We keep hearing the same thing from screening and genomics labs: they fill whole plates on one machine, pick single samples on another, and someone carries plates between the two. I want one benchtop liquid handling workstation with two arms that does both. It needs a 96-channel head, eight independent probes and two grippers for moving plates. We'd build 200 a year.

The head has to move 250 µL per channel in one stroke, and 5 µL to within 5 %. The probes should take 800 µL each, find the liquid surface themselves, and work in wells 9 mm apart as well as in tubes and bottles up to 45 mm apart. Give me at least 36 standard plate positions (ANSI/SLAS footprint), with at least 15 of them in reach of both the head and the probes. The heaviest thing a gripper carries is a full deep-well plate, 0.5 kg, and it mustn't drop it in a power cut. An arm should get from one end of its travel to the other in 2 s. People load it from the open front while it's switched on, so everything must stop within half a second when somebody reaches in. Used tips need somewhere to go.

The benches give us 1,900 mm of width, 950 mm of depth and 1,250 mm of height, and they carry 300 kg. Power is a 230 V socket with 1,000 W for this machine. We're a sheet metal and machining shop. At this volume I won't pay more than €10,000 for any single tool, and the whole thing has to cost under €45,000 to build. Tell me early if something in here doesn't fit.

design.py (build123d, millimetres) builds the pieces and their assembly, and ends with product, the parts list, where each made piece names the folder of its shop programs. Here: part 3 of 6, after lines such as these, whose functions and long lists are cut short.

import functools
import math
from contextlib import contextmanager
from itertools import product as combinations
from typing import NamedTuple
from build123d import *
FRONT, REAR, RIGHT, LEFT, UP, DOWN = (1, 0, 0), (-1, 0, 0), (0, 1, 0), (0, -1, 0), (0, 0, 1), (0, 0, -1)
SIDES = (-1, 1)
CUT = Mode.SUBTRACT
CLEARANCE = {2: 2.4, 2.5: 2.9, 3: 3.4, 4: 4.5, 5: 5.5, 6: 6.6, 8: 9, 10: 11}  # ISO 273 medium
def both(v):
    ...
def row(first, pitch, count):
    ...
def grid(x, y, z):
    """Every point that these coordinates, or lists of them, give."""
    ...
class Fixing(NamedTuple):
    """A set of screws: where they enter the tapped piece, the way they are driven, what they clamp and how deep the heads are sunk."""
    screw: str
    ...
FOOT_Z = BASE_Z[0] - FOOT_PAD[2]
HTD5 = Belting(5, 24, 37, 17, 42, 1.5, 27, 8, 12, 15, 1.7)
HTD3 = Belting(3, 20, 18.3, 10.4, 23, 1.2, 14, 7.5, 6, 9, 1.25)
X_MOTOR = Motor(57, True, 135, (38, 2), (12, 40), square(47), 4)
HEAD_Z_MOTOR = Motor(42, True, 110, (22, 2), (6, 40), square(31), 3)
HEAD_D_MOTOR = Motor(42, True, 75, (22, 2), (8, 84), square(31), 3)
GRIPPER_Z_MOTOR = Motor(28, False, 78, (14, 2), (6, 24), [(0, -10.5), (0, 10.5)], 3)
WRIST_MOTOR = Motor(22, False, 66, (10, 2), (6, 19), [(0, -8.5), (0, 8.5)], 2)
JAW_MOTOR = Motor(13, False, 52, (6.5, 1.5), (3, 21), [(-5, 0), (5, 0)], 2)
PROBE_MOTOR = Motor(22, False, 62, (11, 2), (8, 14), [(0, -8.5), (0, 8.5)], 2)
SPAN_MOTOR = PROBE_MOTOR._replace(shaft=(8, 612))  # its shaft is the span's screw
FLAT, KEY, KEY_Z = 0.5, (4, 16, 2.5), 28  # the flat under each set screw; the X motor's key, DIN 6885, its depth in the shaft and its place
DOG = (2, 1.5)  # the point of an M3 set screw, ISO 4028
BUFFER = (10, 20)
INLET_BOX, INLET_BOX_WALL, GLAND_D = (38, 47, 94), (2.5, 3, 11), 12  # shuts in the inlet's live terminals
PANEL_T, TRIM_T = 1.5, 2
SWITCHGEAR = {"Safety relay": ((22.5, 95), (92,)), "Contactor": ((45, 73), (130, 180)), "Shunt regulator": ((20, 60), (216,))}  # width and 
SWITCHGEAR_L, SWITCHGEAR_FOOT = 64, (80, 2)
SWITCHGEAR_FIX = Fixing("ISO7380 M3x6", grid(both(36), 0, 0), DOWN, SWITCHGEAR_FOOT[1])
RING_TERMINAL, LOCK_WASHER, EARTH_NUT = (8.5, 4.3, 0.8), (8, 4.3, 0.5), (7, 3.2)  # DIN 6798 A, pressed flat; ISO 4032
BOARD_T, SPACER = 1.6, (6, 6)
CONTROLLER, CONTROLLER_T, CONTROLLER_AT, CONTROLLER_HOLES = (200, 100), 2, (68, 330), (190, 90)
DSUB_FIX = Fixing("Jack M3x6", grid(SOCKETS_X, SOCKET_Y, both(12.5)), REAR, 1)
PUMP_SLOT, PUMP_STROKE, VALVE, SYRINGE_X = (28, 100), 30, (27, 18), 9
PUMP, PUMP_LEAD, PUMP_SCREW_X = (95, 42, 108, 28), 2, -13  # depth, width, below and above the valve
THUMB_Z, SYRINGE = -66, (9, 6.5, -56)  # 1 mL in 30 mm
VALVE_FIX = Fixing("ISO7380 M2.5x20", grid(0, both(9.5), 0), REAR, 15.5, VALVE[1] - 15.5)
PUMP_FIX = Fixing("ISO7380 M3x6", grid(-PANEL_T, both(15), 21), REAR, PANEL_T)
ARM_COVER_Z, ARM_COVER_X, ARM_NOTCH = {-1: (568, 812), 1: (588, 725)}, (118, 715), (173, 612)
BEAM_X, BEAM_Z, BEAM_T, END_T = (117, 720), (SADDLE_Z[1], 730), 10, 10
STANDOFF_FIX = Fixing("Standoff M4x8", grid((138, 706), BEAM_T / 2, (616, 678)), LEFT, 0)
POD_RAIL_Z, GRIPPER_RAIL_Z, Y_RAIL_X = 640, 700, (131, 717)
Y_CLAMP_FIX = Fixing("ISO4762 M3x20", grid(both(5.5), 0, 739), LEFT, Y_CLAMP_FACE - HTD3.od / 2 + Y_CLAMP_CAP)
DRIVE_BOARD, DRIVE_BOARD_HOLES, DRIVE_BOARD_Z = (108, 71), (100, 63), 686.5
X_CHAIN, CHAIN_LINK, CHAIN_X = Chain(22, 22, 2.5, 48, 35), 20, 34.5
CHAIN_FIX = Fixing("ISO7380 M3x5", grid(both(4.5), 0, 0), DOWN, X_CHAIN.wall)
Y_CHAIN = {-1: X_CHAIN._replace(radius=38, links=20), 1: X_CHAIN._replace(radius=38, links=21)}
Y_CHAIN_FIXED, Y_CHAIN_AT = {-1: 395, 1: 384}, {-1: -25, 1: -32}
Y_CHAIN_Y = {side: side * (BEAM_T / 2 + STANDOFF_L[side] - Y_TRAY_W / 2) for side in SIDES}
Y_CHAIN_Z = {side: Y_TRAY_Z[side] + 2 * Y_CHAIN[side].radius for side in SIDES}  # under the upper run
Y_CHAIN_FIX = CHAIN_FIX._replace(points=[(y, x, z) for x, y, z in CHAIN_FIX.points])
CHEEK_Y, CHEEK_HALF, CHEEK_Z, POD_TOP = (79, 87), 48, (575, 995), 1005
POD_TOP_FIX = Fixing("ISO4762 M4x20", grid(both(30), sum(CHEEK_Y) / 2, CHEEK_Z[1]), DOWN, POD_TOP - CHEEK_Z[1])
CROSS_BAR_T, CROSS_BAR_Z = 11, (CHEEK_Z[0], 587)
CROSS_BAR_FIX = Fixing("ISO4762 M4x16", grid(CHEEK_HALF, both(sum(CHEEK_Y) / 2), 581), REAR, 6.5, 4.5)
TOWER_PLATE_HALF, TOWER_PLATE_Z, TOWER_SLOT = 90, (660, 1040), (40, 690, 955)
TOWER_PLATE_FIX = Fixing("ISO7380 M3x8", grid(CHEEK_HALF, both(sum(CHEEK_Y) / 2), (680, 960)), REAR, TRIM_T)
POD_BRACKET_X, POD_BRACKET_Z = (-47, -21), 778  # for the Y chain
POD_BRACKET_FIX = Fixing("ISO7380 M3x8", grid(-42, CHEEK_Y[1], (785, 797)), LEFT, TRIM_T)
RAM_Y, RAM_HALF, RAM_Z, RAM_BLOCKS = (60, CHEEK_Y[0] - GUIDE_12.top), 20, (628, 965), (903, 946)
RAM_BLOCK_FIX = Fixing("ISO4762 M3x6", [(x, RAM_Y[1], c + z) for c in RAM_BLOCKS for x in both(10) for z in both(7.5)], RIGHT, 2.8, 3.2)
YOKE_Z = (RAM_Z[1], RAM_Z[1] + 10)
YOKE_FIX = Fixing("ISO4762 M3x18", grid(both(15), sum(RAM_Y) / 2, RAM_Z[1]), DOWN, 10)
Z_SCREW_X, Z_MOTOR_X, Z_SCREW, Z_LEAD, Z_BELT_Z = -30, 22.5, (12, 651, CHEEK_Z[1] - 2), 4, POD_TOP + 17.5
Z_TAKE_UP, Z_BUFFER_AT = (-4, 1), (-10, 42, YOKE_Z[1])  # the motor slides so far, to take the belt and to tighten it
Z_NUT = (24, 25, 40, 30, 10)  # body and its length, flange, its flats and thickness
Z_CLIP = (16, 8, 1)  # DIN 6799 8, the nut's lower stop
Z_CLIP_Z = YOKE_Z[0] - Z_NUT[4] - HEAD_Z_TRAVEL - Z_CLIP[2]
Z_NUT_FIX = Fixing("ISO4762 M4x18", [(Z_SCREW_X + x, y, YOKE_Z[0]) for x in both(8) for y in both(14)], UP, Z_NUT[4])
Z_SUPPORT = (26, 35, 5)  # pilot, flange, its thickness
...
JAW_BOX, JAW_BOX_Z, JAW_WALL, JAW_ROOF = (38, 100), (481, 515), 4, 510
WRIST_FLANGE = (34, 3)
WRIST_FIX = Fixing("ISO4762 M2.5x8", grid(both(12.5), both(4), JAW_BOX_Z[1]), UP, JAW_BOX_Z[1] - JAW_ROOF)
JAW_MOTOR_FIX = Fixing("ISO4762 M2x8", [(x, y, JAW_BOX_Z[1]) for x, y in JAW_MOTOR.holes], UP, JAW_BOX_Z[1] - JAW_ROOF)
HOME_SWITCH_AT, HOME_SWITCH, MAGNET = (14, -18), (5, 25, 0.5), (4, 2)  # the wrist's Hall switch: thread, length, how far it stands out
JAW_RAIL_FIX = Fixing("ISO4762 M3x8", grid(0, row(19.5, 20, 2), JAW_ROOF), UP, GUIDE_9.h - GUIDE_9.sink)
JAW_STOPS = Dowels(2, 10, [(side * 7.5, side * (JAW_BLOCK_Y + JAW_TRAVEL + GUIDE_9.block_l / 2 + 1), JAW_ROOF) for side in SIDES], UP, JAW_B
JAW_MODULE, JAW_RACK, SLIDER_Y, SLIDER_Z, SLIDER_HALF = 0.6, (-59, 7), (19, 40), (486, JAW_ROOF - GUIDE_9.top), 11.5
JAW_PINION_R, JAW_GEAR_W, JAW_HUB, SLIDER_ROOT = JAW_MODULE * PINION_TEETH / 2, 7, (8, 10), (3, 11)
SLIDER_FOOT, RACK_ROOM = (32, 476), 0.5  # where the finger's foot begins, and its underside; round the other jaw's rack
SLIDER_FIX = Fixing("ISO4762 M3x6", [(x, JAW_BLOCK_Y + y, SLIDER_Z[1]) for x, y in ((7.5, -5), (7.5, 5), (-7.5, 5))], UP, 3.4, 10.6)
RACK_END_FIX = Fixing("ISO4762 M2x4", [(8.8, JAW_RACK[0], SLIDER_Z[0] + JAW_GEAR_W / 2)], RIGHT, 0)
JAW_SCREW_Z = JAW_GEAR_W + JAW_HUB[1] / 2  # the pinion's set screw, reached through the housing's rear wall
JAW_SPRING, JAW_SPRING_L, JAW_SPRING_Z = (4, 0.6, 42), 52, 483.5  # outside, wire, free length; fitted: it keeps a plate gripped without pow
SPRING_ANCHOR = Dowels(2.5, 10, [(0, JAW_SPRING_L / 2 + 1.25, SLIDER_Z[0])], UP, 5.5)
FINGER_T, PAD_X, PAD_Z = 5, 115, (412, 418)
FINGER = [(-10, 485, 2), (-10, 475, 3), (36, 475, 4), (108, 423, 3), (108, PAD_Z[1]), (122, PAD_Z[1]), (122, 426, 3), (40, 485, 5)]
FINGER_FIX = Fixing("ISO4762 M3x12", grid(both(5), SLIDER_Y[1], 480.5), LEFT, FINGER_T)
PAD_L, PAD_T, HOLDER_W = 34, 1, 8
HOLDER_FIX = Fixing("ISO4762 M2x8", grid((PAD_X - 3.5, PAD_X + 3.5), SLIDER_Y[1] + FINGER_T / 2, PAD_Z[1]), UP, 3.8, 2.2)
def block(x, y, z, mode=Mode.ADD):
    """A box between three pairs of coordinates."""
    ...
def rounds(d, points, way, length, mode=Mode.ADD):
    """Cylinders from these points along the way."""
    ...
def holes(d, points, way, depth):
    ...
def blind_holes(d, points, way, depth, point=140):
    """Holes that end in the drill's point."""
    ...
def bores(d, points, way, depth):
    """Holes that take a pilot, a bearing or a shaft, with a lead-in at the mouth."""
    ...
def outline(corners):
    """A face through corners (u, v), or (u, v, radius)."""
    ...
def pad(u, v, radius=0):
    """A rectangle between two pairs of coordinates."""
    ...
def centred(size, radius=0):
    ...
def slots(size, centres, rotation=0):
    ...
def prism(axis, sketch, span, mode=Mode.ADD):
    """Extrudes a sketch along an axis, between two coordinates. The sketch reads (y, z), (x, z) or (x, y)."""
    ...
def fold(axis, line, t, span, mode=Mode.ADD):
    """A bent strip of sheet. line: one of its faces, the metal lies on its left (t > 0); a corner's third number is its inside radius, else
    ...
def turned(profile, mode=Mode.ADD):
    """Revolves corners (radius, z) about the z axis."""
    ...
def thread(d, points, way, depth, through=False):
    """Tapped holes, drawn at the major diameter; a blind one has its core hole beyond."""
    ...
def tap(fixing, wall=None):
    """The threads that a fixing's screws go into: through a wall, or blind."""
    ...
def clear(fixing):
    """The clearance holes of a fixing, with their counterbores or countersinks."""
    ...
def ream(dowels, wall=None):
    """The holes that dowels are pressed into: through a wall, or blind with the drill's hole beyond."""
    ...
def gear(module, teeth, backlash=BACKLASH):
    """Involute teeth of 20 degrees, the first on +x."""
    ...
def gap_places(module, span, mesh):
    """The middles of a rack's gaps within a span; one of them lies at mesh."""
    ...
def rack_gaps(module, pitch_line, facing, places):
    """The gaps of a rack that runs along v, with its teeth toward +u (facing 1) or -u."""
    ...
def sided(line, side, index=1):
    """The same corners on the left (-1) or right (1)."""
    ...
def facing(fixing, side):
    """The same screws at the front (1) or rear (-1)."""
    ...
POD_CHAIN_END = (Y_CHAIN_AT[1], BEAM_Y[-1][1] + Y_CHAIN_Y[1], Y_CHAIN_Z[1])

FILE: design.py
def make_pod_bracket():
    _, y, z = POD_CHAIN_END
    with BuildPart() as bracket:
        fold("X", [(CHEEK_Y[1], POD_BRACKET_Z), (CHEEK_Y[1], z), (y + Y_CHAIN[1].wide / 2, z)], -TRIM_T, POD_BRACKET_X)
        clear(POD_BRACKET_FIX)
        tap(Y_CHAIN_FIX.shifted(*POD_CHAIN_END), TRIM_T)
    return bracket.part


def make_pod_top():
    with BuildPart() as top:
        prism("Z", pad(both(CHEEK_HALF), both(CHEEK_Y[1]), 2), (CHEEK_Z[1], POD_TOP))
        bores(Z_SUPPORT[0] + 0.05, [(Z_SCREW_X, 0, POD_TOP)], DOWN, 10)
        slide, middle = Z_TAKE_UP[1] - Z_TAKE_UP[0], sum(Z_TAKE_UP) / 2
        for d, points in ((HEAD_Z_MOTOR.boss[0] + 0.1, [(Z_MOTOR_X, 0, 0)]), (CLEARANCE[Z_MOTOR_FIX.d], Z_MOTOR_FIX.points)):
            prism("Z", slots((d + slide, d), [(x + middle, y) for x, y, _ in points]), (CHEEK_Z[1], POD_TOP), CUT)
        for side in SIDES:
            clear(POD_TOP_FIX.on(side))
        tap(Z_SUPPORT_FIX, 10)
    return top.part


def make_cross_bar():
    with BuildPart() as bar:
        block((CHEEK_HALF, CHEEK_HALF + CROSS_BAR_T), both(TOWER_PLATE_HALF), CROSS_BAR_Z)
        clear(CROSS_BAR_FIX)
    return bar.part


def make_tower_plate():
    span = (CHEEK_HALF, CHEEK_HALF + TRIM_T)
    with BuildPart() as plate:
        (z0, z1), w = TOWER_PLATE_Z, TOWER_PLATE_HALF
        prism("X", outline([(-w, z0, 3), (w, z0, 3), (w, z1, 14), (-w, z1, 14)]), span)
        prism("X", pad(both(TOWER_SLOT[0] / 2), TOWER_SLOT[1:], 4), span, CUT)
        clear(TOWER_PLATE_FIX)
    return plate.part


def make_ram_plate():
    with BuildPart() as plate:
        prism("Y", pad(both(RAM_HALF), RAM_Z), RAM_Y)
        clear(RAM_BLOCK_FIX)
        clear(BRIDGE_FIX)
        tap(YOKE_FIX)
        tap(HEAD_FRAME_FIX)
    return plate.part


def make_yoke():
    half = [(Z_SCREW_X - 16, 30, 4), (-RAM_HALF, RAM_Y[1], 4), (RAM_HALF, RAM_Y[1], 2), (RAM_HALF, 46, 4), (-3, 28, 8)]
    with BuildPart() as yoke:
        prism("Z", outline(half + sided(half, -1)[::-1]), YOKE_Z)
        bores(Z_NUT[0] + 0.05, [(Z_SCREW_X, 0, YOKE_Z[0])], UP, 10)
        tap(Z_NUT_FIX, 10)
        thread(4, [Z_BUFFER_AT], DOWN, 10, through=True)
        for side in SIDES:
            clear(YOKE_FIX.on(side))
    return yoke.part


def make_motor_bridge():
    with BuildPart() as bridge:
        prism("Z", pad(both(HEAD_D_MOTOR.size / 2), both(RAM_Y[0]), 1), BRIDGE_Z)
        bores(HEAD_D_MOTOR.boss[0] + 0.1, [(0, 0, BRIDGE_Z[1])], DOWN, 8)
        clear(D_MOTOR_FIX)
        for side in SIDES:
            tap(BRIDGE_FIX.on(side))
    return bridge.part


def plunger_outline(play):
    """The piston plate with its two ears for the ejector rods."""
    x, y, ear = PISTON_PLATE[0] / 2 + play, PISTON_PLATE[1] / 2 + play, EJECTOR_ROD_Y + 3 + play
    quarter = [(x, y, 4), (9 + play, y, 4), (5 + play, ear, 4)]
    half = quarter + sided(quarter, -1, 0)[::-1]
    return outline(half + sided(half, -1)[::-1])


def make_head_frame():
    with BuildPart() as frame:
        prism("Z", pad(both(HEAD_FRAME_HALF), both(RAM_Y[1] + 2), 4), HEAD_FRAME_Z)
        prism("Z", plunger_outline(0.5), HEAD_FRAME_Z, CUT)
        clear(HEAD_FIX)
        ream(HEAD_DOWELS, HEAD_FRAME_Z[1] - HEAD_FRAME_Z[0])
        for side in SIDES:
            clear(HEAD_FRAME_FIX.on(side))
    return frame.part


def make_nut_carrier():
    (tube, flange, t), z0, z1 = D_CARRIER, PLUNGER_TOP, D_CARRIER_TOP
    bore = D_NUT[0] / 2 + 0.05
    with BuildPart() as carrier:
        turned([(bore, z0), (flange / 2, z0), (flange / 2, z0 + t), (tube / 2, z0 + t), (tube / 2, z1), (bore, z1)])
        clear(D_CARRIER_FIX)
        tap(D_NUT_FIX)
    return carrier.part


# ================================================================ 96-channel head
def channels(z):
    return [(x, y, z) for x, y in CHANNELS]


def ejector_rods(z):
    return grid(0, both(EJECTOR_ROD_Y), z)


def make_cylinder_block():
    z0, step, seam, _ = HEAD_Z
    with BuildPart() as body:
        prism("Z", centred(HEAD, HEAD_R), (z0, seam))
        prism("Z", centred(ISLAND, 4.5), (seam, SEAL_Z))
        holes(MANDREL[0], channels(z0), UP, MANDREL[1] + 1)  # reamed for the mandrels
        blind_holes(MANDREL[0] - 0.2, channels(z0), UP, 24)
        holes(PISTON_BORE, channels(z0), UP, SEAL_Z - z0)
        holes(O_RING_GLAND[0], channels(SEAL_Z), DOWN, O_RING_GLAND[1])
        holes(3.1, ejector_rods(z0), UP, SEAL_Z - z0)
        holes(5.5, ejector_rods(SEAL_Z), DOWN, SEAL_Z - EJECTOR_SPRING_Z[0])
        clear(HEAD_STACK_FIX)
    return body.part


def make_head_housing():
    _, _, seam, top = HEAD_Z
    with BuildPart() as housing:
        prism("Z", centred(HEAD, HEAD_R), (seam + 0.4, top))  # the seam stays open, so that the housing seats on the glands
        prism("Z", centred((ISLAND[0] + 0.2, ISLAND[1] + 0.2), 4.5), (seam, SEAL_Z), CUT)
        prism("Z", plunger_outline(0.3), (SEAL_FLOOR, top), CUT)
        holes(PISTON[0] + 0.1, channels(SEAL_Z) + ejector_rods(SEAL_Z), UP, SEAL_FLOOR - SEAL_Z)
        tap(HEAD_STACK_FIX)
        tap(HEAD_FIX)
        blind_holes(HEAD_DOWELS.d - 0.2, HEAD_DOWELS.points, DOWN, 7)
        holes(HEAD_DOWELS.d + 0.02, HEAD_DOWELS.points, DOWN, 6)
    return housing.part


def make_piston_plate():
    z0, z1 = PISTON_PLATE_Z
    with BuildPart() as plate:
        prism("Z", plunger_outline(0), PISTON_PLATE_Z)
        holes(PISTON[0] + 0.25, channels(z0), UP, z1 - z0)
        holes(PISTON_HEAD[0] + 0.2, channels(z1), DOWN, PISTON_HEAD[1])
        tap(PLUNGER_FIX, z1 - z0)
    return plate.part


def make_plunger_plate():
    with BuildPart() as plate:
        prism("Z", centred(PISTON_PLATE, 4), (PISTON_PLATE_Z[1], PLUNGER_TOP))
        clear(PLUNGER_FIX)
        tap(D_CARRIER_FIX, PLUNGER_TOP - PISTON_PLATE_Z[1])
    return plate.part


def make_piston():
    r, long, head, t = PISTON[0] / 2, PISTON[1], PISTON_HEAD[0] / 2, PISTON_HEAD[1]
    with BuildPart() as piston:
        turned([(0, -long), (r - 0.3, -long), (r, 0.8 - long), (r, -t), (head, -t), (head, 0), (0, 0)])
    return piston.part


def make_mandrel():
    shank, shank_l, root, tip, long, bore = MANDREL
    r = shank / 2 + 0.015  # a press fit
    with BuildPart() as mandrel:
        turned([(bore / 2, -long), (tip / 2 - 0.4, -long), (tip / 2, 0.6 - long), (root / 2, -3), (root / 2, 0), (r, 0), (r, shank_l - 0.6), (r - 0.25, shank_l), (bore / 2, shank_l)])
    return mandrel.part


def make_ejector_plate():
    z0, z1 = EJECTOR_Z
    with BuildPart() as plate:
        prism("Z", centred(EJECTOR, 2), EJECTOR_Z)
        prism("Z", centred((EJECTOR[0] - 3, EJECTOR[1] - 3), 3.5), (z0, z1 - EJECTOR_T), CUT)  # the skirt round the tips' collars
        holes(MANDREL[2] + 0.4, channels(z1), DOWN, EJECTOR_T)
        holes(EJECTOR_ROD[1] - 0.02, ejector_rods(z1), DOWN, EJECTOR_T)
    return plate.part


def make_ejector_rod():
    r, end, groove = (d / 2 for d in EJECTOR_ROD)
    z0, z1, z2, z3, z4 = EJECTOR_Z[1] - EJECTOR_T, EJECTOR_Z[1], *EJECTOR_GROOVE, PISTON_PLATE_Z[0]
    with BuildPart() as rod:
        turned([(0, z0), (end - 0.2, z0), (end, z0 + 0.3), (end, z1), (r, z1), (r, z2), (groove, z2), (groove, z3), (r, z3), (r, z4 - 0.3), (r - 0.3, z4), (0, z4)])
    return rod.part


def coil(sizes, fitted):
    r, wire = sizes[0] / 2, sizes[1]
    with BuildPart() as spring:
        turned([(r - wire, 0), (r, 0), (r, fitted), (r - wire, fitted)])
    return spring.part


def make_ejector_spring():
    return coil(EJECTOR_SPRING, EJECTOR_SPRING_Z[1] - EJECTOR_SPRING_Z[0])


# ================================================================ Probes
def block_outline(horn=False):
    """With a notch for a bar guide at each end; the block's horn carries the lever and its tracks."""
    (z0, z1), w, n, r = BLOCK_Z, BLOCK_HALF, BAR_GUIDE[0] / 2 + 0.025, BAR_GUIDE[2]
    top = HORN_TOP if horn else z1
    return outline([(-w, z0, 2), (-n, z0), (-n, BAR_GUIDE_Z[-1], r), (n, BAR_GUIDE_Z[-1], r), (n, z0), (w, z0, 2),
                    (w, z1, 2), (n, z1), (n, BAR_GUIDE_Z[1], r), (-n, BAR_GUIDE_Z[1], r), (-n, top, 2), (-w, top, 2)])


def guide_seat(end):
    """Where the lower (-1) or upper (1) bar guide lies in its notch."""
    return Pos(0, 0, BAR_GUIDE_Z[end]) * Rot(0, 90 - 90 * end, 0)


def through_holes(x, thick):
    holes(PINION_BUSH[0], [(x, y, z) for y, z in SHAFTS], FRONT, thick)
    holes(SPAN_NUT[0] + 1, [(x, *SPAN_AT)], FRONT, thick)


def make_probe_block():
    x0, x1 = BLOCK_X
    with BuildPart() as body:
        prism("X", block_outline(horn=True), BLOCK_X)
        for side, z in PROBE_RAILS:  # any pair takes the shoe
            tap(SHOE_FIX.shifted(z=z).on(side), BLOCK_HALF - SHAFT_Y - PINION_R if z > POD_RAIL_Z else None)
        block((-x1, x1), both(BAR[1] / 2 + BAR_ROOM), BLOCK_Z, CUT)  # the bar touches its guides only
        holes(2 * PINION_R + 2.6 * MODULE, [(x1, y, z) for y, z in SHAFTS], REAR, 2 * x1)  # any of them takes the pinion
        through_holes(x0, x1 - x0)
        for fixing in (LID_FIX, BELT_BRACKET_FIX, SPAN_NUT_FIX, *map(TAB_FIX.on, SIDES)):
            tap(fixing, x1 - x0)
        for end in SIDES:
            tap(BAR_GUIDE_FIX.placed(guide_seat(end)))
        tracks = slots((TRACK_Z[1] - TRACK_Z[0], TRACK[0]), [(BLOCK_MID, LEVER_Z + end * sum(TRACK_Z) / 2) for end in SIDES], 90)
        prism("Y", tracks, (-BLOCK_HALF, TRACK[1] - BLOCK_HALF), CUT)
        ream(LEVER_PIVOT)
    return body.part


def make_block_lid():
    with BuildPart() as lid:
        prism("X", block_outline(), (BLOCK_X[1], BLOCK_X[1] + LID_T))
        through_holes(BLOCK_X[1], LID_T)
        holes(CLEARANCE[SPAN_NUT_FIX.d], SPAN_NUT_FIX.points, FRONT, LID_T)
        for fixing in (LID_FIX, *map(TAB_FIX.on, SIDES)):
            clear(fixing)
    return lid.part


def make_block_tab():
    span = (BLOCK_X[1] + LID_T, BLOCK_X[1] + 2 * LID_T)
    with BuildPart() as tab:
        prism("X", pad(TAB_Y, TAB_Z, 1), span)
        prism("X", slots(TAB_SLOT[:2], [(TAB_SLOT[2], sum(TAB_Z) / 2)]), span, CUT)
        clear(TAB_FIX)
    return tab.part


def make_probe_shoe():
    """Joins a block's edge to its carriage; z = 0 on the rail."""
    with BuildPart() as shoe:
        prism("Y", pad(SHOE_X, both(SHOE_HALF), 1), SHOE_Y)
        block(BLOCK_X, (BLOCK_HALF, SHOE_Y[0]), both(SHOE_HALF))
        clear(SHOE_FIX)
        clear(SHOE_BLOCK_FIX)
    return shoe.part


BELT_BRACKET_FACE = (sum(BELT_BRACKET_X) / 2, BELT_BRACKET_Y[1], 0)


def make_belt_bracket():
    with BuildPart() as bracket:
        prism("X", pad(BELT_BRACKET_Y, BELT_BRACKET_Z, 1), BELT_BRACKET_X)
        clear(BELT_BRACKET_FIX)
        tap(Y_CLAMP_FIX.shifted(*BELT_BRACKET_FACE))
    return bracket.part


def bar_corners(more=0):
    """The bar's section, with so much more on its running faces: flanks, back and the shoulders beside the rack."""
    flank, shoulder, rack = BAR[0] / 2 + more, BAR_SHOULDER[1] + more, BAR[0] / 2 - BAR_SHOULDER[0]
    half = [(flank, -BAR[1] / 2 - more), (flank, shoulder), (rack, shoulder), (rack, BAR[1] / 2)]
    return half + sided(half, -1, 0)[::-1]


def bar_section(more=0):
    with BuildSketch() as section:
        add(outline(bar_corners(more)))
        Circle(BAR_BORE / 2, mode=CUT)
    return section.sketch


def guide_window():
    """Close on the running faces, and clear of the teeth."""
    return [(x + math.copysign(0.15, x) * (abs(x) < BAR[0] / 2), y + BAR_ROOM * (y == BAR[1] / 2)) for x, y in bar_corners(BAR_PLAY)]


def make_bar_guide():
    half, (high, r) = BAR_GUIDE[0] / 2, BAR_GUIDE[1:]
    with BuildPart() as guide:
        prism("X", outline([(-half, 0, r + 0.5), (half, 0, r + 0.5), (half, high), (-half, high)]), both(BLOCK_X[0]))
        prism("Z", outline(guide_window()), (0, high), CUT)
        clear(BAR_GUIDE_FIX)
    return guide.part


BAR_GAPS = gap_places(MODULE, BAR_TEETH, SHAFTS[0][1])


def make_probe_bar():
    with BuildPart() as bar:
        prism("Z", bar_section(), BAR_Z)
        prism("X", rack_gaps(MODULE, BAR[1] / 2 - MODULE, 1, BAR_GAPS), both(BAR[0]), CUT)
        holes(DOG[0] + 0.05, [(0, -BAR[1] / 2, BAR_PIN_Z)], RIGHT, BAR[1])  # for the point of the sensor housing's screw
    return bar.part


PINION_HALF = BLOCK_X[1] + PINION_BUSH[2]


def make_probe_pinion():
    with BuildPart() as pinion:
        prism("Z", gear(MODULE, PINION_TEETH), both(PROBE_PINION_W / 2))
        rounds(PINION_BOSS, [(0, 0, -PINION_HALF)], UP, 2 * PINION_HALF)  # runs in a bush on each side
        prism("Z", centred((SHAFT + 0.1, SHAFT + 0.1)), both(10), CUT)
    return pinion.part


def make_pinion_bush():
    (seat_d, bore, long), (flange, t) = PINION_BUSH, PINION_BUSH_FLANGE
    r = seat_d / 2 + 0.02
    with BuildPart() as bush:
        turned([(bore / 2, -t), (flange / 2, -t), (flange / 2, 0), (r, 0), (r, long - 0.3), (r - 0.3, long), (bore / 2, long)])
    return bush.part


def make_square_shaft():
    (point, long), (x0, x1) = SHAFT_POINT, SHAFT_X
    with BuildPart() as shaft:
        prism("X", centred((SHAFT, SHAFT)), (x0, BEAM_X[1] - 0.2))
        revolve(outline([(x0, 0), (x0, point), (x0 + long, 2 * point), (x1, 2 * point), (x1, 0)]), Axis.X, mode=Mode.INTERSECT)  # leads it through the pinion and into the motor
        rounds(JOURNAL, [(x1, 0, 0)], REAR, 12)
    return shaft.part


def make_span_lever():
    wide, t = LEVER
    with BuildPart() as lever:
        prism("Z", slots((2 * LEVER_ARM + wide, wide), [(0, 0)]), (0, t))
        bores(LEVER_BEARING[1] + 0.03, [(0, 0, t)], DOWN, t)  # the outer rings are set in retaining compound: a press would take their play
        thread(ROLLER[3], grid(both(LEVER_ARM), 0, t), DOWN, t, through=True)
    return lever.part

CONTACT_X = SENSOR_FLOOR + SENSOR_BOARD[2] + CONTACT[0] / 2


def make_sensor_housing():
    (x0, x1), (z0, z1), half, (rod_x, rod_y) = SENSOR_X, SENSOR_Z, BAR[1] / 2 + 0.05, STRIP_ROD_AT
    with BuildPart() as housing:
        prism("X", pad(SENSOR_Y, SENSOR_Z, 2), SENSOR_X)
        block((-BAR[0] / 2, x1), both(half), (BAR_Z[0], z1), CUT)
        prism("X", slots((2 * half + 3.2, 3.2), [(0, BAR_Z[0] + 1.6)]), (-BAR[0] / 2, x1), CUT)  # frees the bar's corners
        block((rod_x - STRIP_ROD / 2 - 0.1, x1), (half, 2 * rod_y - half), SENSOR_Z, CUT)  # the stripping rod's way
        prism("X", pad(*SENSOR_POCKET, 2), (SENSOR_FLOOR, x1), CUT)
        prism("X", slots((10, 2.2), [(6, CONTACT_Z)]), (CONTACT_X - CONTACT[0] / 2, x1), CUT)  # the contact pin's way to the stem
        holes(BOOT[0] + 0.05, [LEAD_AT], LEFT, SENSOR_Y[1] - SENSOR_POCKET[0][1])
        thread(STEM[0], [(0, 0, z0)], UP, BAR_Z[0] - z0, through=True)
        thread(3, [(0, SENSOR_Y[0], BAR_PIN_Z)], RIGHT, -SENSOR_Y[0] - half, through=True)  # set screw
        tap(SENSOR_LID_FIX, x1 - x0)
    return housing.part


def make_sensor_lid():
    with BuildPart() as lid:
        prism("X", pad(SENSOR_Y, SENSOR_Z, 2), (SENSOR_X[1], SENSOR_X[1] + LID_T))
        clear(SENSOR_LID_FIX)
    return lid.part


def make_probe_stem():
    (d, bore), (z0, z1), (neck, long) = STEM, STEM_Z, STEM_NECK
    with BuildPart() as stem:
        turned([(bore / 2, z0), (d / 2, z0), (d / 2, z1 - long - 0.4), (neck / 2, z1 - long), (neck / 2, z1), (bore / 2, z1)])
        thread(PROBE_SHANK[0], [(0, 0, z0)], UP, PROBE_SHANK[1] + 1)  # for the mandrel; the drill's cone leads the tube in
    return stem.part


def probe_mandrel_outline():
    (d, long, _), (shank, shank_l), (spigot, spigot_l, _), (point, point_l) = PROBE_NOSE, PROBE_SHANK, SPIGOT, SPIGOT_POINT
    top = shank_l + spigot_l
    return [(d / 2 - 0.8, -long), (d / 2 - 0.3, 0.8 - long), (d / 2, 0), (shank / 2, 0), (shank / 2, shank_l - 0.35), (shank / 2 - 0.35, shank_l), (spigot / 2, shank_l),
            (spigot / 2, top - point_l), (point / 2, top)]


MANDREL_BORE_Z = PROBE_SHANK[1] - 0.6  # where the nose's bore meets the spigot's


def make_probe_mandrel():
    """It is pushed into the tube in the open; the tube is then fed up through stem and bar, and turns freely as the mandrel is screwed in."""
    (_, long, bore), (relief, wide), (key, deep), corners = PROBE_NOSE, PROBE_RELIEF, PROBE_SOCKET, probe_mandrel_outline()
    with BuildPart() as mandrel:
        turned([(SPIGOT[2] / 2, -long), *corners[:3], (relief / 2, 0), (relief / 2, wide), (PROBE_SHANK[0] / 2, wide), *corners[4:], (SPIGOT[2] / 2, corners[-1][1])])
        blind_holes(bore, [(0, 0, -long)], UP, long + MANDREL_BORE_Z)
        blind_holes(key, [(0, 0, -long)], UP, deep + 0.5)
        hexagon(key + 0.04, (-long, deep - long), CUT)
    return mandrel.part


def make_strip_sleeve():
    """Slides down over the mandrel and pushes the tip off."""
    (d, mouth, bore), z0, z1, neck = SLEEVE, STEM_Z[0], SENSOR_Z[0], SLEEVE_NECK / 2 + 0.04
    with BuildPart() as sleeve:
        turned([(bore / 2, z0), (d / 2 - 0.5, z0), (d / 2, z0 + 0.5), (d / 2, z1 - EAR[1]), (neck, z1 - EAR[1]), (neck, z1 - 0.3), (neck - 0.3, z1), (bore / 2, z1)])
        blind_holes(mouth, [(0, 0, z0)], UP, STRIP_SPRING_L)
    return sleeve.part


def make_strip_ear():
    (reach, t), z, half = EAR, SENSOR_Z[0], SLEEVE[0] / 2
    with BuildPart() as ear:
        prism("Z", pad(both(half), (-half - 0.5, reach), 2), (z - t, z))
        holes(SLEEVE_NECK, [(0, 0, z)], DOWN, t)
        holes(STRIP_ROD + 0.05, [(*STRIP_ROD_AT, z)], DOWN, t)
    return ear.part


def make_strip_rod():
    with BuildPart() as rod:
        rounds(STRIP_ROD, [(0, 0, STRIP_ROD_Z[0])], UP, STRIP_ROD_Z[1] - STRIP_ROD_Z[0])
    return rod.part


def make_strip_spring():
    return coil(STRIP_SPRING, STRIP_SPRING_L)


def lead_holes(z):
    return grid(row(sum(LEAD_SOCKET_X) / 2 - 24.5, 7, PROBES), 92, z)


def make_lead_socket():
    top = ARM_COVER_Z[1][0]
    with BuildPart() as socket:
        prism("Z", pad(LEAD_SOCKET_X, LEAD_SOCKET_Y, 3), (top - LEAD_SOCKET_T, top))
        holes(5.5, lead_holes(top), DOWN, LEAD_SOCKET_T)  # each passes a lead's plug
        tap(LEAD_SOCKET_FIX)
    return socket.part


def make_tube_guide():
    y, t = TUBE_GUIDE_FIX.points[0][1], PANEL_T
    with BuildPart() as guide:
        fold("X", [(y, 706), (y, TUBE_GUIDE_TOP), (y - TUBE_GUIDE_W, TUBE_GUIDE_TOP), (y - TUBE_GUIDE_W, TUBE_GUIDE_TOP - 22)], t, TUBE_GUIDE_X)
        holes(3.5, grid(TUBE_HOLES, y - TUBE_GUIDE_W / 2, TUBE_GUIDE_TOP), DOWN, t)
        tap(TUBE_GUIDE_FIX, t)
    return guide.part


def board(size, t, fixing_holes=None):
    with BuildPart() as laminate:
        prism("Z", centred(size, 2), (0, t))
        if fixing_holes:
            holes(3.2, grid(both(fixing_holes[0] / 2), both(fixing_holes[1] / 2), 0), UP, t)
    return laminate.part


def make_controller_board():
    return board(CONTROLLER, CONTROLLER_T, CONTROLLER_HOLES)


def make_drive_board():
    return board(DRIVE_BOARD, BOARD_T, DRIVE_BOARD_HOLES)


def make_sensor_board():
    return board(SENSOR_BOARD, SENSOR_BOARD[2])


# ================================================================ Grippers
def make_gripper_sled():
    t = SLED_Y[1] - SLED_Y[0]
    with BuildPart() as sled:
        (x0, x1), (z0, z1) = SLED_X, SLED_Z
        prism("Y", outline([(0, z0, 3), (x1, z0, 3), (x1, 718, 3), (12, 730, 5), (12, z1, 2), (-12, z1, 2), (-12, 718, 5), (x0, 718, 3), (x0, 682, 3), (0, 672, 6)]), SLED_Y)
        for fixing in (SLED_FIX, COLUMN_BLOCK_FIX, BRACKET_FIX):
            clear(fixing)
        tap(Y_CLAMP_FIX.shifted(y=SLED_Y[1]), t)
        ream(COLUMN_STOP)
        tap(MAST_FIX)
    return sled.part


GRIPPER_CHAIN_END = (Y_CHAIN_AT[-1], GRIPPER_OFF + Y_CHAIN_Y[-1], Y_CHAIN_Z[-1])


def make_chain_mast():
    """It lies on the sled: its tongue takes the Y chain's end, and the Z chain stands on its upright."""
    (x, y, top), z, front, t = GRIPPER_CHAIN_END, SLED_Z[1], 12, TRIM_T
    tongue = (x - CHAIN_LINK / 2 - 3, x + CHAIN_LINK / 2 + 1)
    with BuildPart() as mast:
        fold("Y", [(front, z), (MAST_X - t, z), (MAST_X - t, MAST_TOP)], -t, MAST_Y)
        block((MAST_X + 10, front), (MAST_Y[0], SLED_Y[0]), (z, top), CUT)  # the ways of the motor's leads and of the Z chain
        block(tongue, (y - Y_CHAIN[-1].wide / 2, SLED_Y[0]), (z, top))
        clear(MAST_FIX)
        tap(Y_CHAIN_FIX.shifted(*GRIPPER_CHAIN_END), t)
        tap(Z_CHAIN_FIX.placed(Z_CHAIN_SEAT), t)
    return mast.part


def make_gripper_bracket():
    y, z = COLUMN_PINION
    with BuildPart() as bracket:
        prism("X", outline([(y - 14, z - 18, 8), (SLED_Y[0], z - 18), (SLED_Y[0], z + 18), (y - 14, z + 18, 8)]), BRACKET_X)
        bores(GRIPPER_Z_MOTOR.boss[0] + 0.1, [(BRACKET_X[0], y, z)], FRONT, 2.5)
        holes(7, [(BRACKET_X[0], y, z)], FRONT, 6)
        clear(GRIPPER_MOTOR_FIX)
        tap(BRACKET_FIX)
    return bracket.part


COLUMN_GAPS = gap_places(MODULE, COLUMN_TEETH, COLUMN_PINION[1])


def make_gripper_column():
    span = (COLUMN_X - COLUMN[0] / 2, COLUMN_X + COLUMN[0] / 2)
    with BuildPart() as column:
        block(span, (COLUMN_BACK - COLUMN[1], COLUMN_BACK), COLUMN_Z)
        tap(COLUMN_RAIL_FIX)
        tap(COLUMN_FIX)
        prism("X", rack_gaps(MODULE, COLUMN_BACK - COLUMN[1] + MODULE, -1, COLUMN_GAPS), span, CUT)
    return column.part


def spur(module, teeth, backlash, wide, hub, bore, screw, boss=0):
    """Teeth from z = 0, a hub above them with a set screw on +x, and a boss beneath."""
    with BuildPart() as wheel:
        prism("Z", gear(module, teeth, backlash), (0, wide))
        rounds(hub[0], [(0, 0, wide)], UP, hub[1])
        if boss:
            rounds(boss, [(0, 0, 0)], DOWN, 1)
        holes(bore, [(0, 0, -1)], UP, wide + hub[1] + 1)
        holes(screw, [(0, 0, wide + hub[1] / 2)], FRONT, hub[0] / 2)
    return wheel.part


def make_pinion():
    return spur(MODULE, PINION_TEETH, FINE_BACKLASH, PINION_W, PINION_HUB, GRIPPER_Z_MOTOR.shaft[0] + 0.01, 3)


def make_wrist_gear():
    return spur(MODULE, WRIST_TEETH, FINE_BACKLASH, WRIST_GEAR[0], WRIST_GEAR[1:], WRIST_BEARING[0] + 0.02, 3, boss=WRIST_BEARING[3] - 0.4)


def make_jaw_pinion():
    return spur(JAW_MODULE, PINION_TEETH, BACKLASH, JAW_GEAR_W, JAW_HUB, JAW_MOTOR.shaft[0] + 0.01, 2)


def shell_section():
    x, y, w = BOX[0] / 2, BOX[1] / 2, BOX_WALL
    return outline([(x, 0.1), (x, y, BOX_R), (-x, y, BOX_R), (-x, 0.1), (w - x, 0.1), (w - x, y - w, 0.5), (x - w, y - w, 0.5), (x - w, 0.1)])


def make_gripper_shell():
    with BuildPart() as shell:
        prism("Z", shell_section(), BOX_Z)
        clear(BOX_BASE_FIX)
        clear(BOX_CAP_FIX)
    return shell.part


def box_fixings(fixing):
    """The screws of both halves of the shell; the second half is the first turned round."""
    return fixing, facing(fixing.on(-1), -1)


BOX_INSIDE = (BOX[0] - 2 * BOX_WALL - 0.2, BOX[1] - 2 * BOX_WALL)


def make_wrist_base():
    z0, z1 = BOX_Z[0], BOX_Z[0] + BOX_BASE
    with BuildPart() as base:
        prism("Z", centred(BOX_INSIDE, 1), (z0, z1))
        rounds(9, [(x, y, z1) for x, y, _ in WRIST_PLATE_FIX.points], UP, WRIST_PLATE_Z[0] - z1)
        holes(WRIST_LIP[0], [(0, 0, z0)], UP, BOX_BASE)
        bores(WRIST_BEARING[1] - 0.02, [(0, 0, z1)], DOWN, BOX_BASE - WRIST_LIP[1])  # one seat for both 6803, N7
        thread(HOME_SWITCH[0], [(*HOME_SWITCH_AT, z1)], DOWN, BOX_BASE, through=True)
        for fixing in (*box_fixings(BOX_BASE_FIX), WRIST_PLATE_FIX):
            tap(fixing)
    return base.part


def make_wrist_motor_plate():
    with BuildPart() as plate:
        prism("Z", pad((-36, -14), both(22.5), 3), WRIST_PLATE_Z)
        holes(WRIST_MOTOR.boss[0] + 0.2, [(WRIST_MOTOR_X, 0, WRIST_PLATE_Z[0])], UP, 3)
        clear(WRIST_PLATE_FIX)
        clear(WRIST_MOTOR_FIX)
    return plate.part


def make_gripper_cap():
    span = (BOX_Z[1] - BOX_CAP, BOX_Z[1])
    with BuildPart() as cap:
        prism("Z", centred(BOX_INSIDE, 1), span)
        block((COLUMN_X - COLUMN[0] / 2 - 0.02, COLUMN_X + COLUMN[0] / 2 + 0.02), both(BOX[1]), (COLUMN_Z[0], span[1]), CUT)  # keys the column
        holes(WRIST_MOTOR.size + 1, [(WRIST_MOTOR_X, 0, span[0])], UP, BOX_CAP)
        bores(9, [(*Z_CHAIN_AT, span[1])], DOWN, BOX_CAP)  # the leads, under their chain
        tap(Z_CHAIN_FOOT_FIX)
        clear(COLUMN_FIX)
        tap(BOX_CAP_FIX)
        tap(facing(BOX_CAP_FIX.on(-1), -1))
    return cap.part


def make_bearing_spacer():
    inner, outer, z0, z1 = WRIST_LIP[0] / 2, WRIST_BEARING[1] / 2 - 0.05, WRIST_BEARING_Z[0] + WRIST_BEARING[2], WRIST_BEARING_Z[1]
    with BuildPart() as spacer:
        turned([(inner, z0), (outer, z0), (outer, z1), (inner, z1)])
    return spacer.part


WRIST_TOP = BOX_Z[0] + BOX_BASE + 1 + WRIST_GEAR[0] + WRIST_GEAR[2]


def make_wrist_shaft():
    z0, (flange, t), r, bore = JAW_BOX_Z[1], WRIST_FLANGE, WRIST_BEARING[0] / 2, JAW_MOTOR.size / 2 + 0.25
    shoulder = WRIST_BEARING[3] / 2 - 0.2
    with BuildPart() as shaft:
        turned([(bore, z0), (flange / 2, z0), (flange / 2, z0 + t), (shoulder, z0 + t), (shoulder, WRIST_BEARING_Z[0]), (r, WRIST_BEARING_Z[0]), (r, WRIST_TOP - 0.4), (r - 0.4, WRIST_TOP), (bore, WRIST_TOP)])
        tap(WRIST_FIX, t)
        holes(DOG[0] + 0.05, [(r, 0, WRIST_TOP - WRIST_GEAR[2] / 2)], REAR, r)  # for the point of the gear's screw
    return shaft.part


def make_jaw_housing():
    half, (z0, z1) = JAW_BOX[0] / 2, JAW_BOX_Z
    with BuildPart() as housing:
        prism("Z", centred(JAW_BOX, 0.5), JAW_BOX_Z)
        block(both(half - JAW_WALL), both(JAW_BOX[1]), (z0, JAW_ROOF), CUT)
        for side in SIDES:
            block((0, half), (side * (SLIDER_Y[1] - 3), side * JAW_BOX[1]), (z0, z0 + 5), CUT)  # the finger's way
            tap(JAW_RAIL_FIX.on(side), z1 - JAW_ROOF)
        bores(JAW_MOTOR.boss[0] + 0.1, [(0, 0, z1)], DOWN, z1 - JAW_ROOF)
        holes(JAW_STOPS.d, JAW_STOPS.points, UP, JAW_STOPS.deep)  # H7
        holes(MAGNET[0] + 0.1, [(*HOME_SWITCH_AT, z1)], DOWN, MAGNET[1])
        holes(3.5, [(-half, 0, SLIDER_Z[0] + JAW_SCREW_Z)], FRONT, JAW_WALL)
        clear(WRIST_FIX)
        clear(JAW_MOTOR_FIX)
    return housing.part


JAW_GAPS = gap_places(JAW_MODULE, (JAW_RACK[0] + 1, JAW_RACK[1]), 0)


def make_jaw_slider():
    """Its rack runs through the other slider and out of the housing's far end."""
    (z0, z1), (y0, y1), (root_x, root_y), (foot_y, foot_z), tips, top = SLIDER_Z, SLIDER_Y, SLIDER_ROOT, SLIDER_FOOT, JAW_PINION_R - JAW_MODULE, SLIDER_Z[0] + JAW_GEAR_W
    with BuildPart() as slider:
        prism("X", outline([(JAW_RACK[0], z0), (foot_y, z0, 3), (foot_y, foot_z), (y1, foot_z), (y1, z1), (root_y, z1), (root_y, top, 3), (JAW_RACK[0], top)]), both(SLIDER_HALF))
        block((-SLIDER_HALF, root_x), (JAW_RACK[0], y0), SLIDER_Z, CUT)
        block((root_x, tips), (JAW_RACK[0], root_y), SLIDER_Z, CUT)
        block((-SLIDER_HALF, RACK_ROOM - tips), SLIDER_Y, (z0 - RACK_ROOM, top + RACK_ROOM), CUT)
        prism("Z", rack_gaps(JAW_MODULE, JAW_PINION_R, -1, JAW_GAPS), SLIDER_Z, CUT)
        clear(SLIDER_FIX)
        tap(FINGER_FIX, y1 - foot_y)
        tap(RACK_END_FIX)
        ream(SPRING_ANCHOR)
    return slider.part


def make_jaw_spring():
    return coil(JAW_SPRING, JAW_SPRING_L)


def make_finger():
    with BuildPart() as finger:
        prism("Y", outline(FINGER), (SLIDER_Y[1], SLIDER_Y[1] + FINGER_T))
        clear(FINGER_FIX)
        tap(HOLDER_FIX)
    return finger.part


HOLDER_Y = SLIDER_Y[1] + FINGER_T / 2


def make_pad_holder():
    with BuildPart() as holder:
        prism("Z", Pos(PAD_X, HOLDER_Y) * centred((PAD_L, HOLDER_W), 0.5), PAD_Z)
        clear(HOLDER_FIX)
    return holder.part


def make_finger_pad():
    with BuildPart() as rubber:
        prism("Y", centred((PAD_L - 2, PAD_Z[1] - PAD_Z[0]), 1), both(PAD_T / 2))
    return rubber.part


# ================================================================ Bought parts
CAP_HEAD = {2: 3.8, 2.5: 4.5, 3: 5.5, 4: 7, 5: 8.5, 6: 10, 8: 13, 10: 16}  # ISO 4762
SCREW_KINDS = {"ISO4762": "Cap screw", "ISO7380": "Button screw", "ISO10642": "Countersunk screw", "ISO4026": "Set screw",
               "Knob": "Deck knob", "Capped": "Window screw", "Thumb": "Thumb screw", "ISO4028": "Dog point screw", "Jack": "Jack post"}


def make_screw(size):
    screw = Fixing(size, [], DOWN, 0)
    kind, d, long = size.split()[0], screw.d, screw.length
    r, cap = d / 2, CAP_HEAD[d] / 2
    head, key = {
        "ISO4762": ([(r, 0), (cap, 0), (cap, 0.9 * d), (cap - 0.1 * d, d)], 0.8 * d),
        "ISO7380": ([(r, 0), (0.95 * d, 0), (0.95 * d, 0.08 * d), (0.7 * d, 0.55 * d, 0.45 * d), (0.39 * d, 0.55 * d)], 0.62 * d),
        "ISO10642": ([(r, -0.62 * d), (1.12 * d, 0)], 0.62 * d),
        "ISO4026": ([(r, 0)], 0.5 * d),
        "Knob": ([(r, 0), (8, 0), (8, 9, 2), (5, 9)], 5),
        "Capped": ([(r, 0), (7.5, 0), (7.5, 0.6), (5, 4, 4.5), (1, 4)], 0),
        "Thumb": ([(r, 0), (4, 0), (4, 2), (6.5, 2), (6.5, 6, 0.8), (5, 6)], 0),
        "ISO4028": ([(r, 0)], 0.5 * d),
    }[kind]
    top = head[-1][1]
    with BuildPart() as body:
        point = [(DOG[0] / 2, -long), (DOG[0] / 2, DOG[1] - long), (r, DOG[1] - long)] if kind == "ISO4028" else [(r, -long)]
        turned([(0, -long), *point, *head, (0, top)])
        if key:
            with BuildSketch(Plane.XY.offset(top)):
                RegularPolygon(key / 2, 6, major_radius=False)
            extrude(amount=-0.4 * d, mode=CUT)
    return body.part


def hexagon(across, span, mode=Mode.ADD):
    with BuildSketch() as section:
        RegularPolygon(across / 2, 6, major_radius=False)
    prism("Z", section.sketch, span, mode)


def make_jack_post():
    with BuildPart() as post:
        hexagon(4.8, (0, 5))
        rounds(DSUB_FIX.d, [(0, 0, 0)], DOWN, DSUB_FIX.length)
        holes(2.8, [(0, 0, 5)], DOWN, 4)  # 4-40 UNC, for the plug's screw
    return post.part


def make_earth_nut():
    with BuildPart() as nut:
        hexagon(EARTH_NUT[0], (0, EARTH_NUT[1]))
        holes(4, [(0, 0, 0)], UP, EARTH_NUT[1])
    return nut.part


def make_ring_terminal():
    ring, hole, t = RING_TERMINAL
    with BuildPart() as terminal:
        rounds(ring, [(0, 0, 0)], UP, t)
        block((0, 7.6), both(1.7), (0, t))
        rounds(4, [(7, 0, 2)], FRONT, 4.8)
        holes(hole, [(0, 0, 0)], UP, t)
    return terminal.part


def make_gland(lead):
    with BuildPart() as gland:
        hexagon(15, (0, 3.5))
        turned([(0, -8), (GLAND_D / 2, -8), (GLAND_D / 2, 5.5), (8.4, 5.5), (8.4, 17), (GLAND_D / 2, 22), (0, 22)])
        holes(lead, [(0, 0, -8)], UP, 30)
    return gland.part


def make_grommet(hole, bore, t):
    """Its narrow, tapered lip is pushed through the sheet."""
    r, rim, lip = hole / 2, hole / 2 + 2, hole / 2 + 0.7
    with BuildPart() as grommet:
        turned([(bore / 2, -t - 2), (r - 0.5, -t - 2), (lip, -t - 0.5), (lip, -t), (r, -t), (r, 0), (rim, 0), (rim, 2, 1), (bore / 2, 2)])
    return grommet.part


def make_p_clip(size, lead, fixing):
    (wide, band, far), r = size, lead / 2
    with BuildPart() as clip:
        rounds(lead + 2 * band, [(0, -wide / 2, r + band)], RIGHT, wide)
        block((0, far + wide / 2), both(wide / 2), (0, 2 * band))
        holes(lead, [(0, -wide / 2, r + band)], RIGHT, wide)
        holes(CLEARANCE[fixing.d], [(far, 0, 0)], UP, 2 * band)
    return clip.part


def make_fitting(d, long, across, high, tube):
    """Its O-ring lies in the face under the hexagon; its collet grips the tube."""
    with BuildPart() as fitting:
        hexagon(across, (0, 0.6 * high))
        turned([(0, -long), (d / 2, -long), (d / 2, 0), (0.45 * across, 0), (0.45 * across, high), (0, high)])
        holes(tube, [(0, 0, high)], DOWN, high - 2)
        holes(0.6 * tube, [(0, 0, -long)], UP, high + long)
    return fitting.part


def make_chain(size, links, fixing=CHAIN_FIX):
    """Links along +y; the first lies on the origin and is screwed down."""
    wide, high, wall = size[:3]
    inside, middles = wide / 2 - wall, row(0, CHAIN_LINK, links)
    span = (-CHAIN_LINK / 2, middles[-1] + CHAIN_LINK / 2)
    with BuildPart() as run:
        block(both(wide / 2), span, (0, high))
        block(both(inside), span, (wall, high - wall), CUT)
        with Locations(*grid(0, middles, high)):  # between the cross bars
            Box(2 * inside, 0.6 * CHAIN_LINK, high, mode=CUT)
        with Locations(*grid(both(wide / 2), [y + CHAIN_LINK / 2 for y in middles], high / 2)):  # the joints of the side plates
            Box(1.6, 1.2, high, mode=CUT)
        clear(fixing)
    return run.part


def make_chain_foot():
    """The Z chain's upright end bracket."""
    (x, y), (wide, high, wall), z, fixing = Z_CHAIN_AT, Z_CHAIN[:3], BOX_Z[1], Z_CHAIN_FOOT_FIX
    with BuildPart() as foot:
        prism("Z", pad((x, fixing.points[0][0] + 4), (y - wide / 2 - 1.5, y + wide / 2 + 1.5), 1), (z, z + fixing.grip))
        prism("Z", Pos(x, y) * centred((high, wide)), (z, z + CHAIN_LINK))
        prism("Z", Pos(x, y) * centred((high - 2 * wall, wide - 2 * wall)), (z, z + CHAIN_LINK), CUT)
        clear(fixing)
    return foot.part


def make_roller():
    """A stud type needle roller, drawn in one piece."""
    d, wide, collar, stud = ROLLER
    with BuildPart() as roller:
        turned([(0, -LEVER[1]), (stud / 2, -LEVER[1]), (stud / 2, 0), (d / 2 - 0.5, 0), (d / 2 - 0.5, collar), (d / 2, collar), (d / 2, collar + wide, 0.2), (0, collar + wide)])
    return roller.part


def make_switchgear(name):
    (wide, high), (long, t) = SWITCHGEAR[name][0], SWITCHGEAR_FOOT
    with BuildPart() as unit:
        block(both(long / 2), both(wide / 2), (0, t))
        block(both(SWITCHGEAR_L / 2), both(wide / 2), (0, high - 14))
        block(both(SWITCHGEAR_L / 2 - 12), both(wide / 2), (0, high))  # its terminals lie on the two steps
        clear(SWITCHGEAR_FIX)
    return unit.part


def make_o_ring():
    """Its cord is drawn with eight sides."""
    with BuildPart() as ring:
        with BuildSketch(Plane.XZ), Locations((sum(O_RING) / 2, 0)):
            RegularPolygon(O_RING[1] / 2, 8, major_radius=False, rotation=22.5)
        revolve(axis=Axis.Z)
    return ring.part


def make_key():
    wide, long, deep = KEY
    with BuildPart() as key:
        prism("X", slots((long, wide), [(0, KEY_Z)], 90), (deep - X_MOTOR.shaft[0] / 2 - wide, deep - X_MOTOR.shaft[0] / 2))
    return key.part


def make_boot():
    neck, root, long = BOOT
    with BuildPart() as boot:
        turned([(LEAD_D / 2, -1.5), (neck / 2, -1.5), (neck / 2, 0), (root / 2, 0), (root / 2, 3), (LEAD_D / 2 + 0.5, long), (LEAD_D / 2, long)])
        for z in row(4, 2, 4):  # the grooves that let it bend
            turned([(LEAD_D / 2 + 0.4, z), (root, z), (root, z + 0.8), (LEAD_D / 2 + 0.4, z + 0.8)], CUT)
    return boot.part


def make_rod(d, long):
    with BuildPart() as rod:
        rounds(d, [(0, 0, 0)], UP, long)
    return rod.part


def make_spring_anchor():
    r, long = SPRING_ANCHOR.d / 2, SPRING_ANCHOR.length
    with BuildPart() as pin:
        turned([(0, 0), (r - 0.25, 0), (r, 0.25), (r, long - 2.5), (0.8, long - 2.5), (0.8, long - 1.5), (r, long - 1.5), (r, long), (0, long)])
    return pin.part


def make_standoff(long):
    with BuildPart() as standoff:
        hexagon(7, (0, long))
        rounds(STANDOFF_FIX.d, [(0, 0, 0)], DOWN, STANDOFF_FIX.length)
        holes(STANDOFF_FIX.d, [(0, 0, long)], DOWN, 10)
    return standoff.part


def make_ring(outside, bore, long):
    with BuildPart() as ring:
        turned([(bore / 2, 0), (outside / 2, 0), (outside / 2, long), (bore / 2, long)])
    return ring.part


def make_e_clip(outside, groove, t):
    with BuildPart() as clip:
        add(make_ring(outside, groove, t))
        block((0, outside), both(0.41 * groove), (0, t), CUT)
    return clip.part


def make_pin(d, long):
    r, c = d / 2, d / 10
    with BuildPart() as pin:
        turned([(0, 0), (r - c, 0), (r, c), (r, long - c), (r - c, long), (0, long)])
    return pin.part


def make_foot():
    with BuildPart() as foot:
        turned([(0, 0), (20, 0, 1), (20, 7, 2), (10, FOOT_Z), (5, FOOT_Z), (5, FOOT_Z + 30), (0, FOOT_Z + 30)])
    return foot.part


def make_buffer():
    r, long = BUFFER[0] / 2, BUFFER[1]
    with BuildPart() as buffer:
        turned([(0, -7), (2, -7), (2, 0), (r, 0), (r, long, 2), (0, long)])
    return buffer.part

def rail_section(guide, play):
    w, h = guide.w / 2 + play, guide.h
    half = [(w, -play), (w, 0.5 * h), (w - 0.08 * guide.w, 0.65 * h), (w, 0.8 * h), (w, h + play)]
    return outline(half + sided(half, -1, 0)[::-1])


def make_rail(guide, span, fixing, axis):
    """Along x, between two coordinates of the given axis, with a hole for each screw of the fixing."""
    places = [p["XYZ".index(axis)] for p in fixing.points]
    with BuildPart() as rail:
        prism("X", rail_section(guide, 0), span)
        holes(guide.hole, grid(places, 0, guide.h), DOWN, guide.h)
        holes(guide.head, grid(places, 0, guide.h), DOWN, guide.sink)
    return rail.part


def block_holes(guide):
    return grid(both(guide.holes[0] / 2), both(guide.holes[1] / 2), guide.top)


def make_block(guide):
    with BuildPart() as carriage:
        block(both(guide.steel_l / 2), both(guide.block_w / 2), (guide.gap, guide.top))
        block(both(guide.block_l / 2), both(guide.block_w / 2 - 0.4), (guide.gap, guide.top - 0.5))  # end caps with their seals
        prism("X", rail_section(guide, 0.04), both(guide.block_l), CUT)
        holes(guide.thread, block_holes(guide), DOWN, guide.deep)
    return carriage.part


MOTOR_BORE, MOTOR_THREAD = 10, 7


def make_motor(motor):
    half, long = motor.size / 2, motor.length
    with BuildPart() as case:
        for less, span in ((0, (-0.35 * long, 0)), (0.4, (-0.8 * long, -0.35 * long)), (0, (-long, -0.8 * long))):  # gearhead or flange, windings, encoder
            if motor.square:
                prism("Z", centred((motor.size - 2 * less,) * 2, motor.size / 12), span)
            else:
                rounds(motor.size - 2 * less, [(0, 0, span[0])], UP, span[1] - span[0])
        rounds(motor.boss[0], [(0, 0, 0)], UP, motor.boss[1])
        holes(motor.shaft[0] + 0.04, [(0, 0, -MOTOR_BORE)], UP, MOTOR_BORE + half)
        holes(motor.thread, [(x, y, 0) for x, y in motor.holes], DOWN, MOTOR_THREAD)
    return case.part


def make_motor_shaft(motor):
    r, long = motor.shaft[0] / 2, motor.shaft[1]
    with BuildPart() as shaft:
        turned([(0, -MOTOR_BORE), (r, -MOTOR_BORE), (r, long - 0.3), (r - 0.3, long), (0, long)])
        if motor is HEAD_D_MOTOR:  # the collar that ends the nut's stroke
            rounds(12, [(0, 0, BRIDGE_Z[1] - D_CARRIER_TOP - D_NUT[3] - D_STROKE)], DOWN, 5)
        elif motor is PROBE_MOTOR:  # its output takes the square shaft
            prism("Z", centred((SHAFT + 0.04,) * 2), (SHAFT_X[0] - BEAM_X[0], long), CUT)
        elif motor is SPAN_MOTOR:  # the journal at the screw's far end
            add(Pos(0, 0, BEAM_X[1] - BEAM_X[0] - 0.2) * make_ring(4 * r, JOURNAL, END_T), mode=CUT)
        else:
            block((r - FLAT, r), both(r), (motor.boss[1] + 1, long), CUT)
        if motor is X_MOTOR:
            add(make_key(), mode=CUT)
    return shaft.part


def wheel_profile(belting, bore):
    r, flange, face, half = belting.od / 2, belting.flange / 2, belting.face / 2, belting.half
    return [(bore / 2, -half), (flange, -half), (flange, -face), (r, -face), (r, face), (flange, face), (flange, half), (bore / 2, half)]


def pulley_screw(belting):
    """The size of a pulley's set screw, its length, and its height on the hub."""
    return (4, 8, belting.half + belting.hub_l / 2) if belting is HTD5 else (3, 4, belting.half + belting.hub_l / 2)


def make_pulley(belting):
    d, _, z = pulley_screw(belting)
    with BuildPart() as pulley:
        turned(wheel_profile(belting, belting.bore))
        rounds(belting.hub, [(0, 0, belting.half)], UP, belting.hub_l)
        holes(belting.bore + 0.01, [(0, 0, -belting.half)], UP, 2 * belting.half + belting.hub_l)
        holes(d, [(0, 0, z)], FRONT, belting.hub / 2)
        if belting is HTD5:  # the keyway
            block((KEY[2] - belting.bore / 2 - KEY[0] - 0.3, 0), both(KEY[0] / 2 + 0.01), (-belting.half, belting.half + belting.hub_l), CUT)
    return pulley.part


def make_idler(belting, sleeve):
    with BuildPart() as wheel:
        turned(wheel_profile(belting, sleeve + 0.04))
    return wheel.part


def make_idler_sleeve(belting, sleeve, span, bore, off):
    """The idler's axle; its bore is off centre, so that turning it tightens the belt."""
    r, collar, half = sleeve / 2, sleeve / 2 + 1, belting.half + 0.05
    with BuildPart() as axle:
        turned([(0, span[0]), (collar, span[0]), (collar, -half), (r, -half), (r, half), (collar, half), (collar, span[1]), (0, span[1])])
        holes(bore, [(0, off, span[0])], UP, span[1] - span[0])
    return axle.part


def make_belt(belting, far):
    with BuildPart() as belt:
        with BuildSketch():
            with Locations((far / 2, 0)):
                SlotCenterToCenter(far, belting.od + 2 * belting.belt_t)
                SlotCenterToCenter(far, belting.od, mode=CUT)
        extrude(amount=belting.belt_w / 2, both=True)
    return belt.part


def make_ball_screw():
    d, z0, z1 = Z_SCREW
    top, lock = Z_BELT_Z + HTD3.half + HTD3.hub_l, POD_TOP + Z_SUPPORT[2] + 0.05
    with BuildPart() as screw:
        turned([(0, z0), (d / 2, z0), (d / 2, z1), (4, z1), (4, lock), (7, lock), (7, lock + 5), (HTD3.bore / 2, lock + 5), (HTD3.bore / 2, top), (0, top)])
        block((HTD3.bore / 2 - FLAT, d), both(d), (Z_BELT_Z, top), CUT)
        add(Pos(0, 0, Z_CLIP_Z - 0.05) * make_ring(Z_CLIP[0], Z_CLIP[1], Z_CLIP[2] + 0.05), mode=CUT)
    return screw.part


def make_ball_nut():
    body, long, flange, flats, t = Z_NUT
    with BuildPart() as nut:
        rounds(flange, [(Z_SCREW_X, 0, YOKE_Z[0])], DOWN, t)
        block((Z_SCREW_X - flats / 2, Z_SCREW_X + flats / 2), both(flange), (0, POD_TOP), Mode.INTERSECT)
        rounds(body, [(Z_SCREW_X, 0, YOKE_Z[0])], UP, long)
        holes(Z_SCREW[0] + 0.04, [(Z_SCREW_X, 0, YOKE_Z[0] - t)], UP, long + t)
        clear(Z_NUT_FIX)
    return nut.part


def make_screw_support():
    pilot, flange, t = Z_SUPPORT
    with BuildPart() as support:
        prism("Z", Pos(Z_SCREW_X, 0) * centred((flange, flange), 3), (POD_TOP, POD_TOP + t))
        rounds(pilot, [(Z_SCREW_X, 0, POD_TOP)], DOWN, POD_TOP - Z_SCREW[2] - 0.05)
        holes(8.02, [(Z_SCREW_X, 0, Z_SCREW[2])], UP, 30)
        clear(Z_SUPPORT_FIX)
    return support.part


def make_d_nut():
    (body, long, flange, t), z, r = D_NUT, D_CARRIER_TOP, HEAD_D_MOTOR.shaft[0] / 2 + 0.02
    with BuildPart() as nut:
        turned([(r, z - long), (body / 2, z - long), (body / 2, z), (flange / 2, z), (flange / 2, z + t), (r, z + t)])
        clear(D_NUT_FIX)
    return nut.part


def make_span_nut():
    (body, long, flange, t), face = SPAN_NUT, BLOCK_X[1] + LID_T
    with BuildPart() as nut:
        prism("X", slots((flange, body + 2), [SPAN_AT], 90), (face, face + t))
        rounds(body, [(face + t, *SPAN_AT)], REAR, long)
        holes(SPAN_MOTOR.shaft[0] + 0.04, [(face + t, *SPAN_AT)], REAR, long)
        clear(SPAN_NUT_FIX)
    return nut.part


def make_pump():
    deep, wide, below, above = PUMP
    with BuildPart() as pump:
        block((-PANEL_T - deep, -PANEL_T), both(wide / 2), (-below, above))
        rounds(VALVE[0] - 1, [(0, 0, 0)], REAR, PANEL_T)
        prism("X", pad(both(12), (THUMB_Z - PUMP_STROKE - 5, -30), 3), (2 * PUMP_SCREW_X, 0), CUT)
        block((-PANEL_T - deep, 0), both(4), (18, above), CUT)  # the tubes' way
        holes(6.04, [(PUMP_SCREW_X, 0, 2 - below)], UP, below - 28)
        holes(8.04, [(0, 0, 0)], REAR, 8)
        holes(PUMP_FIX.d, PUMP_FIX.points, REAR, 6)
        holes(VALVE_FIX.d, VALVE_FIX.points, REAR, 6)
    return pump.part


def make_pump_screw():
    low, top = 2 - PUMP[2], -26
    rings = [corner for z in range(low + 6, top - 6, PUMP_LEAD) for corner in ((3, z), (2.3, z + PUMP_LEAD / 4), (3, z + PUMP_LEAD / 2))]  # the thread
    with BuildPart() as screw:
        revolve(Pos(PUMP_SCREW_X) * (Plane.XZ * outline([(0, low), (3, low), *rings, (3, top), (0, top)])), Axis((PUMP_SCREW_X, 0, 0), UP))
    return screw.part
